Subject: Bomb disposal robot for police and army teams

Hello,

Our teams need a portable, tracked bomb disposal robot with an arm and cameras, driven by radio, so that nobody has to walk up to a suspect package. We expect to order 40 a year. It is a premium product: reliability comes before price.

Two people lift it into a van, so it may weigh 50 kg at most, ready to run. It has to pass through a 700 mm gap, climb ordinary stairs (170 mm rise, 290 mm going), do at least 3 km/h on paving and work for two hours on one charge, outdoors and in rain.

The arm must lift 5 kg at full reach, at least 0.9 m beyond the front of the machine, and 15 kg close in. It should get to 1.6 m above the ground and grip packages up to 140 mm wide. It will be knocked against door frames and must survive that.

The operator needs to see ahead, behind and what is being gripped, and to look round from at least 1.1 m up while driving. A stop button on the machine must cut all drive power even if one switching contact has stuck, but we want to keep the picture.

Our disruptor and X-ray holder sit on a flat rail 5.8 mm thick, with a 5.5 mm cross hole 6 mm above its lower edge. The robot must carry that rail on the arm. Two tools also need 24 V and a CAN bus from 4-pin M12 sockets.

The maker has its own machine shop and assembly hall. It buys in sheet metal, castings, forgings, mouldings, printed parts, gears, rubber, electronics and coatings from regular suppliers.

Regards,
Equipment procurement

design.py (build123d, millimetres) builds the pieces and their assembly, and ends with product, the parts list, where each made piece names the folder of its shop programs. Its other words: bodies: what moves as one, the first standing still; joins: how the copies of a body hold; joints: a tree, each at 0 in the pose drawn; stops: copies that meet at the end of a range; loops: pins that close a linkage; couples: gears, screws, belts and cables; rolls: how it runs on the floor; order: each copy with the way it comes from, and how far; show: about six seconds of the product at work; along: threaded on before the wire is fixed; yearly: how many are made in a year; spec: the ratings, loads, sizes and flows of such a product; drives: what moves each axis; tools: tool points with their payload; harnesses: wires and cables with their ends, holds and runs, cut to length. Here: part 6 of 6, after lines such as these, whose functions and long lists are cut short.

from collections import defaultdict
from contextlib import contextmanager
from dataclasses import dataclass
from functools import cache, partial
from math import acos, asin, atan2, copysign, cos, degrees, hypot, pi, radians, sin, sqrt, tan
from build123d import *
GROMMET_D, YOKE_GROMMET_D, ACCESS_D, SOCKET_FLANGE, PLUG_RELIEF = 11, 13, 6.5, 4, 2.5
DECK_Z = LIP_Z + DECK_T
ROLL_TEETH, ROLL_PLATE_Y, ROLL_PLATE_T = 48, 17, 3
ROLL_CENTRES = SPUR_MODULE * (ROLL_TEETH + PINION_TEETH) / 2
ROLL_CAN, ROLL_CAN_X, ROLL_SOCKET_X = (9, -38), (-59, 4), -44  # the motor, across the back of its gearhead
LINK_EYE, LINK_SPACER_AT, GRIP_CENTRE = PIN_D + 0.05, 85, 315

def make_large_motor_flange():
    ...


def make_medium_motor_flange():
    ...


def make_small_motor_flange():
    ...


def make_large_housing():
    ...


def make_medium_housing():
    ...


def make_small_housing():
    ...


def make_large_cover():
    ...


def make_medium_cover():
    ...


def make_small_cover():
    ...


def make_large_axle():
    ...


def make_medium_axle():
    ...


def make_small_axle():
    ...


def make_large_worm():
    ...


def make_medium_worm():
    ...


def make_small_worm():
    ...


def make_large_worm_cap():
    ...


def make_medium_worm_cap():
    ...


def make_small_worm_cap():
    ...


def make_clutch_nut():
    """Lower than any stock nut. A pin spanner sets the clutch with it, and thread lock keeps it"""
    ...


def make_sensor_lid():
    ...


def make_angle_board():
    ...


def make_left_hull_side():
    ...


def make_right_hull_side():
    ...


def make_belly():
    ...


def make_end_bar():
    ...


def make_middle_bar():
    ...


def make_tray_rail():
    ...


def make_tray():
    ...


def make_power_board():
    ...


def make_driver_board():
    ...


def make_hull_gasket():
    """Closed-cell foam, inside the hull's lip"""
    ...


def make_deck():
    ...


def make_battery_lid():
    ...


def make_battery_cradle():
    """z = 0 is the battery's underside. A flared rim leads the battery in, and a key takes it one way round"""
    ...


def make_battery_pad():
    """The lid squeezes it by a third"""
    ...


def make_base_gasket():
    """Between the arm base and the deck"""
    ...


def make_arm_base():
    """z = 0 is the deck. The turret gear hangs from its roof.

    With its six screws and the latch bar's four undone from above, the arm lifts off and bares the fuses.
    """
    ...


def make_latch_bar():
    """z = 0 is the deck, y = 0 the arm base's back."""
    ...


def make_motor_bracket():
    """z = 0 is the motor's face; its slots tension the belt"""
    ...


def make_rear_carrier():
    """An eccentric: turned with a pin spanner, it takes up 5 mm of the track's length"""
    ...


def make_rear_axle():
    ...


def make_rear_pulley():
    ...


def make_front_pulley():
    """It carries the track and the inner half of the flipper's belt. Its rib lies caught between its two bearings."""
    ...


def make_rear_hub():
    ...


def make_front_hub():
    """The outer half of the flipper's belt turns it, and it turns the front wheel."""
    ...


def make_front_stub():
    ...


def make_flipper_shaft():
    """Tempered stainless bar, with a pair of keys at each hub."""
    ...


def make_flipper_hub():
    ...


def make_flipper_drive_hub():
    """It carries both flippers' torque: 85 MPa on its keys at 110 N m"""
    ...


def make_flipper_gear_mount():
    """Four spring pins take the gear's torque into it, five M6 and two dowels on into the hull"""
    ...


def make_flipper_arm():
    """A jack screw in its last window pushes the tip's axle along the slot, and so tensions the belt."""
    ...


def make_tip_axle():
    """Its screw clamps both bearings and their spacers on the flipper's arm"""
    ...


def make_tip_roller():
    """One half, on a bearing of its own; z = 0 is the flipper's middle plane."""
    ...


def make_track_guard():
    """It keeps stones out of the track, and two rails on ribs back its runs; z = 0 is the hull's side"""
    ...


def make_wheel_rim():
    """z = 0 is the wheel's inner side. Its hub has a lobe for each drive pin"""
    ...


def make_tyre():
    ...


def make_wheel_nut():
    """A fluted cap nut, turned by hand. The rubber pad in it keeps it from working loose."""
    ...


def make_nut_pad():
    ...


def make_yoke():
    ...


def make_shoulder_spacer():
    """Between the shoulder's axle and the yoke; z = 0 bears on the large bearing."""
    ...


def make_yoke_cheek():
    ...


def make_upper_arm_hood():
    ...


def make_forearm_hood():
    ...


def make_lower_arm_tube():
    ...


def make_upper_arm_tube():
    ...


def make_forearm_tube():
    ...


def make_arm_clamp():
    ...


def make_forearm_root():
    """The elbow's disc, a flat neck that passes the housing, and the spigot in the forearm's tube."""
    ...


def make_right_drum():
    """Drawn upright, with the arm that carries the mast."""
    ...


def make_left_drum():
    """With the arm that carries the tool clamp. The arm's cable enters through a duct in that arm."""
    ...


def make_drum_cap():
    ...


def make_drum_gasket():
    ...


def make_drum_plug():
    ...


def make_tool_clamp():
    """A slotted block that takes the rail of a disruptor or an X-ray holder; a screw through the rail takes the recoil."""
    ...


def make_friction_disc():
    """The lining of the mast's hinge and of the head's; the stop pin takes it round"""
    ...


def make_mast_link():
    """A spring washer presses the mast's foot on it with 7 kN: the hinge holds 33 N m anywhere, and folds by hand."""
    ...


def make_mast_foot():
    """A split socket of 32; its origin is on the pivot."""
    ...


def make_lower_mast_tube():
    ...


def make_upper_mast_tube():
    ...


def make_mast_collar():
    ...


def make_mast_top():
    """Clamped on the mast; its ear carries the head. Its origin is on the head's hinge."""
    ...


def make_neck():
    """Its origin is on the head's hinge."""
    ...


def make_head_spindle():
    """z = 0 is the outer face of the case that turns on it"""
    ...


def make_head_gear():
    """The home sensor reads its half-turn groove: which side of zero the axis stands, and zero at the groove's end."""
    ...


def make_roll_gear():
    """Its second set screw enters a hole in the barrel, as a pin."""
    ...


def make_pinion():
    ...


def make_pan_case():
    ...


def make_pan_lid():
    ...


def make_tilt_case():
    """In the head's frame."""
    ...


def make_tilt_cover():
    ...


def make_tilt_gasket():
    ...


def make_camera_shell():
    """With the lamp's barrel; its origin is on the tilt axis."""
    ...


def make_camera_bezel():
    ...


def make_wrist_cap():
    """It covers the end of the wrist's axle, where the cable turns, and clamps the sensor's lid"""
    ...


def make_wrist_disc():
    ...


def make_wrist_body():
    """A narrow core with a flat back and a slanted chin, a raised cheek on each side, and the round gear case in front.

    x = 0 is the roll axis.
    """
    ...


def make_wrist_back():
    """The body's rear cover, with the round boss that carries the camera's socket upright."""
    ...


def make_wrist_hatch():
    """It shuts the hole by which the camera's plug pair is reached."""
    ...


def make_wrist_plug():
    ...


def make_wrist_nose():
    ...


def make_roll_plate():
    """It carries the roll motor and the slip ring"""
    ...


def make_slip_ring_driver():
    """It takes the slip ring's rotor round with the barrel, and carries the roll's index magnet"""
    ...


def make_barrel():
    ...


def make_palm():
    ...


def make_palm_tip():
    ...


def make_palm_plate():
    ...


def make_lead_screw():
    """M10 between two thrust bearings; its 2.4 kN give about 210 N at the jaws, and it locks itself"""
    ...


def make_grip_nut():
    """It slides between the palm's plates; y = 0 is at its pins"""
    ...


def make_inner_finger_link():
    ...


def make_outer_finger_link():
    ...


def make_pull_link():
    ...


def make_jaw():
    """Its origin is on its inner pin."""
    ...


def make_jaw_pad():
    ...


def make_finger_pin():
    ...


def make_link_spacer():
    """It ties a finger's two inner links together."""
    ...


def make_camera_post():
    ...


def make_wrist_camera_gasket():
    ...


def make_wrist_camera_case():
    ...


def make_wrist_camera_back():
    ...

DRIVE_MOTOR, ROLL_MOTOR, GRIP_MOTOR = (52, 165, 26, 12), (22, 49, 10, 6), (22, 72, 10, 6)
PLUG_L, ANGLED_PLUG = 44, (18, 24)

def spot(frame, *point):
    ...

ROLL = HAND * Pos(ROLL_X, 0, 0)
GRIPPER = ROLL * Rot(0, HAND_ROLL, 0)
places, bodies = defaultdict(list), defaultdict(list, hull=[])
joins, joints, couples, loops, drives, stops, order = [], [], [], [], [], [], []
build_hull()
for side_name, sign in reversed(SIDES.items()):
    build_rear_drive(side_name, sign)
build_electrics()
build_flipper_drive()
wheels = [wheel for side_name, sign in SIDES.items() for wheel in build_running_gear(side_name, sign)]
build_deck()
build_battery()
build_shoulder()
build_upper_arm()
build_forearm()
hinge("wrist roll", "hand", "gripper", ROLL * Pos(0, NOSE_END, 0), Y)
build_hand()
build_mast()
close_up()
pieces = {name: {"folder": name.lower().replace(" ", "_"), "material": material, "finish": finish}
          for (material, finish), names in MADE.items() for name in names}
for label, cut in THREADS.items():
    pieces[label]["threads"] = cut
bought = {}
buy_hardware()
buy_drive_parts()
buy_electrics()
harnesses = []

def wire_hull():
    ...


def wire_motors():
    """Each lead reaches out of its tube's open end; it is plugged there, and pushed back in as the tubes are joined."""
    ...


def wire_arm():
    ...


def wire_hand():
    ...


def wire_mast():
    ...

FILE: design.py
CAN_PAIR = ("2x0.34 twisted pair robot cable", 2.6, ("CANH", "CANL"))
PLUG_TOP = DECK_Z + SOCKET_FLANGE + PLUG_L
ROLL_DRIVE = ROLL * Pos(-ROLL_CENTRES - ROLL_SOCKET_X, ROLL_PLATE_Y - ROLL_PLATE_T + ROLL_CAN[1] + ROLL_MOTOR[0] / 2, ROLL_CAN[0])

wire_hull()
wire_motors()
wire_arm()
wire_hand()
wire_mast()


if __name__ == "__main__":
    assembly = Compound(children=[
        *[at * make_belly() for at in places["Belly"]],  # Belly
        *[at * make_left_hull_side() for at in places["Left hull side"]],  # Left hull side
        *[at * make_right_hull_side() for at in places["Right hull side"]],  # Right hull side
        *[at * make_end_bar() for at in places["End bar"]],  # End bar
        *[at * make_middle_bar() for at in places["Middle bar"]],  # Middle bar
        *[at * make_tray_rail() for at in places["Tray rail"]],  # Tray rail
        *[at * make_rear_carrier() for at in places["Rear carrier"]],  # Rear carrier
        *[at * make_rear_axle() for at in places["Rear axle"]],  # Rear axle
        *[at * make_motor_bracket() for at in places["Motor bracket"]],  # Motor bracket
        *[at * make_tray() for at in places["Tray"]],  # Tray
        *[at * make_power_board() for at in places["Power board"]],  # Power board
        *[at * make_driver_board() for at in places["Driver board"]],  # Driver board
        *[at * make_medium_housing() for at in places["Medium housing"]],  # Medium housing
        *[at * make_medium_axle() for at in places["Medium axle"]],  # Medium axle
        *[at * make_clutch_nut() for at in places["Clutch nut"]],  # Clutch nut
        *[at * make_medium_worm() for at in places["Medium worm"]],  # Medium worm
        *[at * make_medium_worm_cap() for at in places["Medium worm cap"]],  # Medium worm cap
        *[at * make_medium_motor_flange() for at in places["Medium motor flange"]],  # Medium motor flange
        *[at * make_medium_cover() for at in places["Medium cover"]],  # Medium cover
        *[at * make_angle_board() for at in places["Angle board"]],  # Angle board
        *[at * make_sensor_lid() for at in places["Sensor lid"]],  # Sensor lid
        *[at * make_flipper_drive_hub() for at in places["Flipper drive hub"]],  # Flipper drive hub
        *[at * make_flipper_gear_mount() for at in places["Flipper gear mount"]],  # Flipper gear mount
        *[at * make_flipper_shaft() for at in places["Flipper shaft"]],  # Flipper shaft
        *[at * make_front_stub() for at in places["Front stub"]],  # Front stub
        *[at * make_front_pulley() for at in places["Front pulley"]],  # Front pulley
        *[at * make_rear_pulley() for at in places["Rear pulley"]],  # Rear pulley
        *[at * make_rear_hub() for at in places["Rear hub"]],  # Rear hub
        *[at * make_track_guard() for at in places["Track guard"]],  # Track guard
        *[at * make_flipper_arm() for at in places["Flipper arm"]],  # Flipper arm
        *[at * make_flipper_hub() for at in places["Flipper hub"]],  # Flipper hub
        *[at * make_tip_roller() for at in places["Tip roller"]],  # Tip roller
        *[at * make_tip_axle() for at in places["Tip axle"]],  # Tip axle
        *[at * make_front_hub() for at in places["Front hub"]],  # Front hub
        *[at * make_wheel_rim() for at in places["Wheel rim"]],  # Wheel rim
        *[at * make_tyre() for at in places["Tyre"]],  # Tyre
        *[at * make_wheel_nut() for at in places["Wheel nut"]],  # Wheel nut
        *[at * make_nut_pad() for at in places["Nut pad"]],  # Nut pad
        *[at * make_hull_gasket() for at in places["Hull gasket"]],  # Hull gasket
        *[at * make_deck() for at in places["Deck"]],  # Deck
        *[at * make_base_gasket() for at in places["Base gasket"]],  # Base gasket
        *[at * make_arm_base() for at in places["Arm base"]],  # Arm base
        *[at * make_large_housing() for at in places["Large housing"]],  # Large housing
        *[at * make_large_axle() for at in places["Large axle"]],  # Large axle
        *[at * make_large_worm() for at in places["Large worm"]],  # Large worm
        *[at * make_large_worm_cap() for at in places["Large worm cap"]],  # Large worm cap
        *[at * make_large_motor_flange() for at in places["Large motor flange"]],  # Large motor flange
        *[at * make_large_cover() for at in places["Large cover"]],  # Large cover
        *[at * make_latch_bar() for at in places["Latch bar"]],  # Latch bar
        *[at * make_battery_cradle() for at in places["Battery cradle"]],  # Battery cradle
        *[at * make_battery_lid() for at in places["Battery lid"]],  # Battery lid
        *[at * make_battery_pad() for at in places["Battery pad"]],  # Battery pad
        *[at * make_yoke() for at in places["Yoke"]],  # Yoke
        *[at * make_lower_arm_tube() for at in places["Lower arm tube"]],  # Lower arm tube
        *[at * make_upper_arm_hood() for at in places["Upper arm hood"]],  # Upper arm hood
        *[at * make_shoulder_spacer() for at in places["Shoulder spacer"]],  # Shoulder spacer
        *[at * make_yoke_cheek() for at in places["Yoke cheek"]],  # Yoke cheek
        *[at * make_arm_clamp() for at in places["Arm clamp"]],  # Arm clamp
        *[at * make_upper_arm_tube() for at in places["Upper arm tube"]],  # Upper arm tube
        *[at * make_forearm_root() for at in places["Forearm root"]],  # Forearm root
        *[at * make_right_drum() for at in places["Right drum"]],  # Right drum
        *[at * make_drum_plug() for at in places["Drum plug"]],  # Drum plug
        *[at * make_left_drum() for at in places["Left drum"]],  # Left drum
        *[at * make_tool_clamp() for at in places["Tool clamp"]],  # Tool clamp
        *[at * make_small_housing() for at in places["Small housing"]],  # Small housing
        *[at * make_small_axle() for at in places["Small axle"]],  # Small axle
        *[at * make_small_worm() for at in places["Small worm"]],  # Small worm
        *[at * make_small_worm_cap() for at in places["Small worm cap"]],  # Small worm cap
        *[at * make_small_motor_flange() for at in places["Small motor flange"]],  # Small motor flange
        *[at * make_small_cover() for at in places["Small cover"]],  # Small cover
        *[at * make_forearm_tube() for at in places["Forearm tube"]],  # Forearm tube
        *[at * make_forearm_hood() for at in places["Forearm hood"]],  # Forearm hood
        *[at * make_wrist_disc() for at in places["Wrist disc"]],  # Wrist disc
        *[at * make_wrist_body() for at in places["Wrist body"]],  # Wrist body
        *[at * make_wrist_back() for at in places["Wrist back"]],  # Wrist back
        *[at * make_wrist_nose() for at in places["Wrist nose"]],  # Wrist nose
        *[at * make_palm() for at in places["Palm"]],  # Palm
        *[at * make_grip_nut() for at in places["Grip nut"]],  # Grip nut
        *[at * make_pull_link() for at in places["Pull link"]],  # Pull link
        *[at * make_lead_screw() for at in places["Lead screw"]],  # Lead screw
        *[at * make_palm_tip() for at in places["Palm tip"]],  # Palm tip
        *[at * make_inner_finger_link() for at in places["Inner finger link"]],  # Inner finger link
        *[at * make_outer_finger_link() for at in places["Outer finger link"]],  # Outer finger link
        *[at * make_link_spacer() for at in places["Link spacer"]],  # Link spacer
        *[at * make_jaw() for at in places["Jaw"]],  # Jaw
        *[at * make_jaw_pad() for at in places["Jaw pad"]],  # Jaw pad
        *[at * make_finger_pin() for at in places["Finger pin"]],  # Finger pin
        *[at * make_palm_plate() for at in places["Palm plate"]],  # Palm plate
        *[at * make_barrel() for at in places["Barrel"]],  # Barrel
        *[at * make_slip_ring_driver() for at in places["Slip ring driver"]],  # Slip ring driver
        *[at * make_roll_gear() for at in places["Roll gear"]],  # Roll gear
        *[at * make_roll_plate() for at in places["Roll plate"]],  # Roll plate
        *[at * make_pinion() for at in places["Pinion"]],  # Pinion
        *[at * make_wrist_camera_case() for at in places["Wrist camera case"]],  # Wrist camera case
        *[at * make_wrist_camera_gasket() for at in places["Wrist camera gasket"]],  # Wrist camera gasket
        *[at * make_wrist_camera_back() for at in places["Wrist camera back"]],  # Wrist camera back
        *[at * make_camera_post() for at in places["Camera post"]],  # Camera post
        *[at * make_mast_link() for at in places["Mast link"]],  # Mast link
        *[at * make_mast_foot() for at in places["Mast foot"]],  # Mast foot
        *[at * make_friction_disc() for at in places["Friction disc"]],  # Friction disc
        *[at * make_lower_mast_tube() for at in places["Lower mast tube"]],  # Lower mast tube
        *[at * make_mast_collar() for at in places["Mast collar"]],  # Mast collar
        *[at * make_upper_mast_tube() for at in places["Upper mast tube"]],  # Upper mast tube
        *[at * make_mast_top() for at in places["Mast top"]],  # Mast top
        *[at * make_neck() for at in places["Neck"]],  # Neck
        *[at * make_head_spindle() for at in places["Head spindle"]],  # Head spindle
        *[at * make_pan_case() for at in places["Pan case"]],  # Pan case
        *[at * make_head_gear() for at in places["Head gear"]],  # Head gear
        *[at * make_camera_shell() for at in places["Camera shell"]],  # Camera shell
        *[at * make_tilt_case() for at in places["Tilt case"]],  # Tilt case
        *[at * make_pan_lid() for at in places["Pan lid"]],  # Pan lid
        *[at * make_tilt_gasket() for at in places["Tilt gasket"]],  # Tilt gasket
        *[at * make_tilt_cover() for at in places["Tilt cover"]],  # Tilt cover
        *[at * make_camera_bezel() for at in places["Camera bezel"]],  # Camera bezel
        *[at * make_drum_gasket() for at in places["Drum gasket"]],  # Drum gasket
        *[at * make_drum_cap() for at in places["Drum cap"]],  # Drum cap
        *[at * make_wrist_plug() for at in places["Wrist plug"]],  # Wrist plug
        *[at * make_wrist_hatch() for at in places["Wrist hatch"]],  # Wrist hatch
        *[at * make_wrist_cap() for at in places["Wrist cap"]],  # Wrist cap
        *[at * bought["Angled plug"]() for at in places["Angled plug"]],  # Angled plug
        *[at * bought["Antenna"]() for at in places["Antenna"]],  # Antenna
        *[at * bought["Antenna base"]() for at in places["Antenna base"]],  # Antenna base
        *[at * bought["Axle O-ring"]() for at in places["Axle O-ring"]],  # Axle O-ring
        *[at * bought["Axle pulley"]() for at in places["Axle pulley"]],  # Axle pulley
        *[at * bought["Battery"]() for at in places["Battery"]],  # Battery
        *[at * bought["Bearing 32905 inner"]() for at in places["Bearing 32905 inner"]],  # Bearing 32905 inner
        *[at * bought["Bearing 32905 outer"]() for at in places["Bearing 32905 outer"]],  # Bearing 32905 outer
        *[at * bought["Bearing 6004 inner"]() for at in places["Bearing 6004 inner"]],  # Bearing 6004 inner
        *[at * bought["Bearing 6004 outer"]() for at in places["Bearing 6004 outer"]],  # Bearing 6004 outer
        *[at * bought["Bearing 6803 inner"]() for at in places["Bearing 6803 inner"]],  # Bearing 6803 inner
        *[at * bought["Bearing 6803 outer"]() for at in places["Bearing 6803 outer"]],  # Bearing 6803 outer
        *[at * bought["Bearing 6805 inner"]() for at in places["Bearing 6805 inner"]],  # Bearing 6805 inner
        *[at * bought["Bearing 6805 outer"]() for at in places["Bearing 6805 outer"]],  # Bearing 6805 outer
        *[at * bought["Bearing 6806 inner"]() for at in places["Bearing 6806 inner"]],  # Bearing 6806 inner
        *[at * bought["Bearing 6806 outer"]() for at in places["Bearing 6806 outer"]],  # Bearing 6806 outer
        *[at * bought["Bearing 6807 inner"]() for at in places["Bearing 6807 inner"]],  # Bearing 6807 inner
        *[at * bought["Bearing 6807 outer"]() for at in places["Bearing 6807 outer"]],  # Bearing 6807 outer
        *[at * bought["Bearing 6808 inner"]() for at in places["Bearing 6808 inner"]],  # Bearing 6808 inner
        *[at * bought["Bearing 6808 outer"]() for at in places["Bearing 6808 outer"]],  # Bearing 6808 outer
        *[at * bought["Bearing 6903 inner"]() for at in places["Bearing 6903 inner"]],  # Bearing 6903 inner
        *[at * bought["Bearing 6903 outer"]() for at in places["Bearing 6903 outer"]],  # Bearing 6903 outer
        *[at * bought["Bearing 7001 inner"]() for at in places["Bearing 7001 inner"]],  # Bearing 7001 inner
        *[at * bought["Bearing 7001 outer"]() for at in places["Bearing 7001 outer"]],  # Bearing 7001 outer
        *[at * bought["Bearing 7002 inner"]() for at in places["Bearing 7002 inner"]],  # Bearing 7002 inner
        *[at * bought["Bearing 7002 outer"]() for at in places["Bearing 7002 outer"]],  # Bearing 7002 outer
        *[at * bought["Bearing 71910 inner"]() for at in places["Bearing 71910 inner"]],  # Bearing 71910 inner
        *[at * bought["Bearing 71910 outer"]() for at in places["Bearing 71910 outer"]],  # Bearing 71910 outer
        *[at * bought["Bearing 7900 inner"]() for at in places["Bearing 7900 inner"]],  # Bearing 7900 inner
        *[at * bought["Bearing 7900 outer"]() for at in places["Bearing 7900 outer"]],  # Bearing 7900 outer
        *[at * bought["Bearing spacer"]() for at in places["Bearing spacer"]],  # Bearing spacer
        *[at * bought["Bezel O-ring"]() for at in places["Bezel O-ring"]],  # Bezel O-ring
        *[at * bought["Blanking plug"]() for at in places["Blanking plug"]],  # Blanking plug
        *[at * bought["Board washer"]() for at in places["Board washer"]],  # Board washer
        *[at * bought["Button screw M3x6"]() for at in places["Button screw M3x6"]],  # Button screw M3x6
        *[at * bought["Button screw M3x8"]() for at in places["Button screw M3x8"]],  # Button screw M3x8
        *[at * bought["Button screw M4x10"]() for at in places["Button screw M4x10"]],  # Button screw M4x10
        *[at * bought["Button screw M4x12"]() for at in places["Button screw M4x12"]],  # Button screw M4x12
        *[at * bought["Button screw M4x8"]() for at in places["Button screw M4x8"]],  # Button screw M4x8
        *[at * bought["Button screw M5x25"]() for at in places["Button screw M5x25"]],  # Button screw M5x25
        *[at * bought["Button screw M6x30"]() for at in places["Button screw M6x30"]],  # Button screw M6x30
        *[at * bought["Cable gland"]() for at in places["Cable gland"]],  # Cable gland
        *[at * bought["Cable seal"]() for at in places["Cable seal"]],  # Cable seal
        *[at * bought["Camera window"]() for at in places["Camera window"]],  # Camera window
        *[at * bought["Cap screw M2.5x16"]() for at in places["Cap screw M2.5x16"]],  # Cap screw M2.5x16
        *[at * bought["Cap screw M2x10"]() for at in places["Cap screw M2x10"]],  # Cap screw M2x10
        *[at * bought["Cap screw M2x5"]() for at in places["Cap screw M2x5"]],  # Cap screw M2x5
        *[at * bought["Cap screw M2x6"]() for at in places["Cap screw M2x6"]],  # Cap screw M2x6
        *[at * bought["Cap screw M3x10"]() for at in places["Cap screw M3x10"]],  # Cap screw M3x10
        *[at * bought["Cap screw M3x16"]() for at in places["Cap screw M3x16"]],  # Cap screw M3x16
        *[at * bought["Cap screw M3x20"]() for at in places["Cap screw M3x20"]],  # Cap screw M3x20
        *[at * bought["Cap screw M4x12"]() for at in places["Cap screw M4x12"]],  # Cap screw M4x12
        *[at * bought["Cap screw M4x16"]() for at in places["Cap screw M4x16"]],  # Cap screw M4x16
        *[at * bought["Cap screw M5x16"]() for at in places["Cap screw M5x16"]],  # Cap screw M5x16
        *[at * bought["Cap screw M6x20"]() for at in places["Cap screw M6x20"]],  # Cap screw M6x20
        *[at * bought["Cap screw M6x55"]() for at in places["Cap screw M6x55"]],  # Cap screw M6x55
        *[at * bought["Circlip"]() for at in places["Circlip"]],  # Circlip
        *[at * bought["Clamp lever"]() for at in places["Clamp lever"]],  # Clamp lever
        *[at * bought["Clinch nut"]() for at in places["Clinch nut"]],  # Clinch nut
        *[at * bought["Command radio"]() for at in places["Command radio"]],  # Command radio
        *[at * bought["Computer"]() for at in places["Computer"]],  # Computer
        *[at * bought["Countersunk screw M3x10"]() for at in places["Countersunk screw M3x10"]],  # Countersunk screw M3x10
        *[at * bought["Countersunk screw M3x6"]() for at in places["Countersunk screw M3x6"]],  # Countersunk screw M3x6
        *[at * bought["Countersunk screw M4x12"]() for at in places["Countersunk screw M4x12"]],  # Countersunk screw M4x12
        *[at * bought["Countersunk screw M4x20"]() for at in places["Countersunk screw M4x20"]],  # Countersunk screw M4x20
        *[at * bought["Countersunk screw M5x16"]() for at in places["Countersunk screw M5x16"]],  # Countersunk screw M5x16
        *[at * bought["Dowel 5x24"]() for at in places["Dowel 5x24"]],  # Dowel 5x24
        *[at * bought["Dowel 6x16"]() for at in places["Dowel 6x16"]],  # Dowel 6x16
        *[at * bought["Drive belt"]() for at in places["Drive belt"]],  # Drive belt
        *[at * bought["Drive gearmotor"]() for at in places["Drive gearmotor"]],  # Drive gearmotor
        *[at * bought["Drive gearmotor shaft"]() for at in places["Drive gearmotor shaft"]],  # Drive gearmotor shaft
        *[at * bought["Driving camera"]() for at in places["Driving camera"]],  # Driving camera
        *[at * bought["Drum grommet"]() for at in places["Drum grommet"]],  # Drum grommet
        *[at * bought["E-clip"]() for at in places["E-clip"]],  # E-clip
        *[at * bought["Elbow cable seal"]() for at in places["Elbow cable seal"]],  # Elbow cable seal
        *[at * bought["Elbow gearmotor"]() for at in places["Elbow gearmotor"]],  # Elbow gearmotor
        *[at * bought["Elbow gearmotor shaft"]() for at in places["Elbow gearmotor shaft"]],  # Elbow gearmotor shaft
        *[at * bought["Flange 12 O-ring"]() for at in places["Flange 12 O-ring"]],  # Flange 12 O-ring
        *[at * bought["Flange 16 O-ring"]() for at in places["Flange 16 O-ring"]],  # Flange 16 O-ring
        *[at * bought["Flange 20 O-ring"]() for at in places["Flange 20 O-ring"]],  # Flange 20 O-ring
        *[at * bought["Flange 30 O-ring"]() for at in places["Flange 30 O-ring"]],  # Flange 30 O-ring
        *[at * bought["Flange 52 O-ring"]() for at in places["Flange 52 O-ring"]],  # Flange 52 O-ring
        *[at * bought["Flipper belt"]() for at in places["Flipper belt"]],  # Flipper belt
        *[at * bought["Flipper bush"]() for at in places["Flipper bush"]],  # Flipper bush
        *[at * bought["Flipper gearmotor"]() for at in places["Flipper gearmotor"]],  # Flipper gearmotor
        *[at * bought["Flipper gearmotor shaft"]() for at in places["Flipper gearmotor shaft"]],  # Flipper gearmotor shaft
        *[at * bought["Grip gearmotor"]() for at in places["Grip gearmotor"]],  # Grip gearmotor
        *[at * bought["Grip gearmotor shaft"]() for at in places["Grip gearmotor shaft"]],  # Grip gearmotor shaft
        *[at * bought["Head gearmotor"]() for at in places["Head gearmotor"]],  # Head gearmotor
        *[at * bought["Head gearmotor shaft"]() for at in places["Head gearmotor shaft"]],  # Head gearmotor shaft
        *[at * bought["Hex spacer"]() for at in places["Hex spacer"]],  # Hex spacer
        *[at * bought["Home sensor"]() for at in places["Home sensor"]],  # Home sensor
        *[at * bought["Index magnet"]() for at in places["Index magnet"]],  # Index magnet
        *[at * bought["Index sensor"]() for at in places["Index sensor"]],  # Index sensor
        *[at * bought["Insert"]() for at in places["Insert"]],  # Insert
        *[at * bought["Key 5x18"]() for at in places["Key 5x18"]],  # Key 5x18
        *[at * bought["Key 5x32"]() for at in places["Key 5x32"]],  # Key 5x32
        *[at * bought["Key 6x22"]() for at in places["Key 6x22"]],  # Key 6x22
        *[at * bought["Key 6x56"]() for at in places["Key 6x56"]],  # Key 6x56
        *[at * bought["Lamp"]() for at in places["Lamp"]],  # Lamp
        *[at * bought["Large O-ring"]() for at in places["Large O-ring"]],  # Large O-ring
        *[at * bought["Large clutch spring"]() for at in places["Large clutch spring"]],  # Large clutch spring
        *[at * bought["Large shim"]() for at in places["Large shim"]],  # Large shim
        *[at * bought["Large washer"]() for at in places["Large washer"]],  # Large washer
        *[at * bought["Large worm wheel"]() for at in places["Large worm wheel"]],  # Large worm wheel
        *[at * bought["Lever bearing"]() for at in places["Lever bearing"]],  # Lever bearing
        *[at * bought["Main switch"]() for at in places["Main switch"]],  # Main switch
        *[at * bought["Medium O-ring"]() for at in places["Medium O-ring"]],  # Medium O-ring
        *[at * bought["Medium clutch spring"]() for at in places["Medium clutch spring"]],  # Medium clutch spring
        *[at * bought["Medium shim"]() for at in places["Medium shim"]],  # Medium shim
        *[at * bought["Medium worm wheel"]() for at in places["Medium worm wheel"]],  # Medium worm wheel
        *[at * bought["Motor pulley"]() for at in places["Motor pulley"]],  # Motor pulley
        *[at * bought["Panel nut M12"]() for at in places["Panel nut M12"]],  # Panel nut M12
        *[at * bought["Panel nut M16"]() for at in places["Panel nut M16"]],  # Panel nut M16
        *[at * bought["Panel nut M20"]() for at in places["Panel nut M20"]],  # Panel nut M20
        *[at * bought["Pivot spring"]() for at in places["Pivot spring"]],  # Pivot spring
        *[at * bought["Power plug"]() for at in places["Power plug"]],  # Power plug
        *[at * bought["Power socket"]() for at in places["Power socket"]],  # Power socket
        *[at * bought["Reflector"]() for at in places["Reflector"]],  # Reflector
        *[at * bought["Ring magnet"]() for at in places["Ring magnet"]],  # Ring magnet
        *[at * bought["Roll gearmotor"]() for at in places["Roll gearmotor"]],  # Roll gearmotor
        *[at * bought["Roll gearmotor shaft"]() for at in places["Roll gearmotor shaft"]],  # Roll gearmotor shaft
        *[at * bought["Sealing washer"]() for at in places["Sealing washer"]],  # Sealing washer
        *[at * bought["Set screw M4x4"]() for at in places["Set screw M4x4"]],  # Set screw M4x4
        *[at * bought["Shaft O-ring"]() for at in places["Shaft O-ring"]],  # Shaft O-ring
        *[at * bought["Shaft spacer"]() for at in places["Shaft spacer"]],  # Shaft spacer
        *[at * bought["Shoulder bush"]() for at in places["Shoulder bush"]],  # Shoulder bush
        *[at * bought["Shoulder gearmotor"]() for at in places["Shoulder gearmotor"]],  # Shoulder gearmotor
        *[at * bought["Shoulder gearmotor shaft"]() for at in places["Shoulder gearmotor shaft"]],  # Shoulder gearmotor shaft
        *[at * bought["Slip ring"]() for at in places["Slip ring"]],  # Slip ring
        *[at * bought["Slip ring rotor"]() for at in places["Slip ring rotor"]],  # Slip ring rotor
        *[at * bought["Small O-ring"]() for at in places["Small O-ring"]],  # Small O-ring
        *[at * bought["Small clutch spring"]() for at in places["Small clutch spring"]],  # Small clutch spring
        *[at * bought["Small shim"]() for at in places["Small shim"]],  # Small shim
        *[at * bought["Small washer"]() for at in places["Small washer"]],  # Small washer
        *[at * bought["Small worm wheel"]() for at in places["Small worm wheel"]],  # Small worm wheel
        *[at * bought["Socket"]() for at in places["Socket"]],  # Socket
        *[at * bought["Spindle circlip"]() for at in places["Spindle circlip"]],  # Spindle circlip
        *[at * bought["Spring pin 4x16"]() for at in places["Spring pin 4x16"]],  # Spring pin 4x16
        *[at * bought["Spring pin 4x32"]() for at in places["Spring pin 4x32"]],  # Spring pin 4x32
        *[at * bought["Spring pin 5x16"]() for at in places["Spring pin 5x16"]],  # Spring pin 5x16
        *[at * bought["Spring pin 6x20"]() for at in places["Spring pin 6x20"]],  # Spring pin 6x20
        *[at * bought["Spring pin 6x24"]() for at in places["Spring pin 6x24"]],  # Spring pin 6x24
        *[at * bought["Standoff"]() for at in places["Standoff"]],  # Standoff
        *[at * bought["Stop button"]() for at in places["Stop button"]],  # Stop button
        *[at * bought["Stop pin"]() for at in places["Stop pin"]],  # Stop pin
        *[at * bought["Straight plug"]() for at in places["Straight plug"]],  # Straight plug
        *[at * bought["Thread lock button screw M3x5"]() for at in places["Thread lock button screw M3x5"]],  # Thread lock button screw M3x5
        *[at * bought["Thread lock button screw M5x20"]() for at in places["Thread lock button screw M5x20"]],  # Thread lock button screw M5x20
        *[at * bought["Thread lock button screw M5x8"]() for at in places["Thread lock button screw M5x8"]],  # Thread lock button screw M5x8
        *[at * bought["Thread lock button screw M6x16"]() for at in places["Thread lock button screw M6x16"]],  # Thread lock button screw M6x16
        *[at * bought["Thread lock cap screw M4x20"]() for at in places["Thread lock cap screw M4x20"]],  # Thread lock cap screw M4x20
        *[at * bought["Thread lock cap screw M4x25"]() for at in places["Thread lock cap screw M4x25"]],  # Thread lock cap screw M4x25
        *[at * bought["Thread lock cap screw M4x30"]() for at in places["Thread lock cap screw M4x30"]],  # Thread lock cap screw M4x30
        *[at * bought["Thread lock cap screw M5x12"]() for at in places["Thread lock cap screw M5x12"]],  # Thread lock cap screw M5x12
        *[at * bought["Thread lock cap screw M5x14"]() for at in places["Thread lock cap screw M5x14"]],  # Thread lock cap screw M5x14
        *[at * bought["Thread lock cap screw M5x30"]() for at in places["Thread lock cap screw M5x30"]],  # Thread lock cap screw M5x30
        *[at * bought["Thread lock cap screw M6x20"]() for at in places["Thread lock cap screw M6x20"]],  # Thread lock cap screw M6x20
        *[at * bought["Thread lock cap screw M8x22"]() for at in places["Thread lock cap screw M8x22"]],  # Thread lock cap screw M8x22
        *[at * bought["Thread lock set screw M4x6"]() for at in places["Thread lock set screw M4x6"]],  # Thread lock set screw M4x6

        *[at * bought["Thread lock set screw M4x8"]() for at in places["Thread lock set screw M4x8"]],  # Thread lock set screw M4x8
        *[at * bought["Thread lock set screw M6x10"]() for at in places["Thread lock set screw M6x10"]],  # Thread lock set screw M6x10
        *[at * bought["Thread lock set screw M8x16"]() for at in places["Thread lock set screw M8x16"]],  # Thread lock set screw M8x16
        *[at * bought["Thrust bearing runner"]() for at in places["Thrust bearing runner"]],  # Thrust bearing runner
        *[at * bought["Thrust bearing seat"]() for at in places["Thrust bearing seat"]],  # Thrust bearing seat
        *[at * bought["Tie mount"]() for at in places["Tie mount"]],  # Tie mount
        *[at * bought["Tip spacer"]() for at in places["Tip spacer"]],  # Tip spacer
        *[at * bought["Tool socket"]() for at in places["Tool socket"]],  # Tool socket
        *[at * bought["Track"]() for at in places["Track"]],  # Track
        *[at * bought["Trunk grommet"]() for at in places["Trunk grommet"]],  # Trunk grommet
        *[at * bought["Tube O-ring"]() for at in places["Tube O-ring"]],  # Tube O-ring
        *[at * bought["Turret O-ring"]() for at in places["Turret O-ring"]],  # Turret O-ring
        *[at * bought["Turret gearmotor"]() for at in places["Turret gearmotor"]],  # Turret gearmotor
        *[at * bought["Turret gearmotor shaft"]() for at in places["Turret gearmotor shaft"]],  # Turret gearmotor shaft
        *[at * bought["Video radio"]() for at in places["Video radio"]],  # Video radio
        *[at * bought["Washer"]() for at in places["Washer"]],  # Washer
        *[at * bought["Washer M5"]() for at in places["Washer M5"]],  # Washer M5
        *[at * bought["Washer M8"]() for at in places["Washer M8"]],  # Washer M8
        *[at * bought["Wing screw"]() for at in places["Wing screw"]],  # Wing screw
        *[at * bought["Wrist camera"]() for at in places["Wrist camera"]],  # Wrist camera
        *[at * bought["Wrist camera window"]() for at in places["Wrist camera window"]],  # Wrist camera window
        *[at * bought["Wrist gearmotor"]() for at in places["Wrist gearmotor"]],  # Wrist gearmotor
        *[at * bought["Wrist gearmotor shaft"]() for at in places["Wrist gearmotor shaft"]],  # Wrist gearmotor shaft
        *[at * bought["Wrist grommet"]() for at in places["Wrist grommet"]],  # Wrist grommet
        *[at * bought["Yoke O-ring"]() for at in places["Yoke O-ring"]],  # Yoke O-ring
        *[at * bought["Yoke grommet"]() for at in places["Yoke grommet"]],  # Yoke grommet
        *[at * bought["Zoom camera"]() for at in places["Zoom camera"]],  # Zoom camera
    ])

product = {
    "name": "Bomb disposal robot with tracks, wheels, flippers and a five-axis arm",
    "yearly": 40,
    "pieces": pieces,
    "bodies": bodies,
    "joins": joins,
    "joints": joints,
    "stops": stops,
    "loops": loops,
    "couples": couples,
    "drives": drives,
    "rolls": {"along": [0, 1, 0], "wheels": wheels},
    # Load chart: 5 kg at full reach within 50 degrees of ahead, flippers down; 5 kg all round to 1 m from the turret;
    # 15 kg close in only once the grip is stronger, and then with the gripper downward.
    # The computer works out the tipping moment from the angle boards, the shoulder's
    # current and its tilt sensor, and stops reach and swing short of it; with the flippers up that is 0.5 m ahead.
    "tools": [{"on": "Jaw-1", "at": spot(GRIPPER, 0, GRIP_CENTRE, 0), "payload_kg": 5}],
    "harnesses": harnesses,
    "order": order,
    "show": [
        {"move": {"roll": 300, "flipper": -30, "pan": 50, "tilt": 20}, "seconds": 1.5},
        {"move": {"shoulder": -50, "elbow": 25, "wrist": -50, "wrist roll": 65, "grip": 13.8, "pan": 0, "tilt": 0},
         "seconds": 2},
        {"move": {"shoulder": -62, "elbow": 18, "wrist": -32}, "seconds": 1},
        {"move": {"grip": 1.2}, "seconds": 1},
        {"move": {"shoulder": -15, "elbow": 15, "turret": 70, "wrist roll": -25, "pan": -25, "flipper": 40}, "seconds": 2},
    ],
    "spec": {"grams": 50300,
             "volts": 24, "watts": 220, "run_hours": 2, "use": "outdoor"},
}
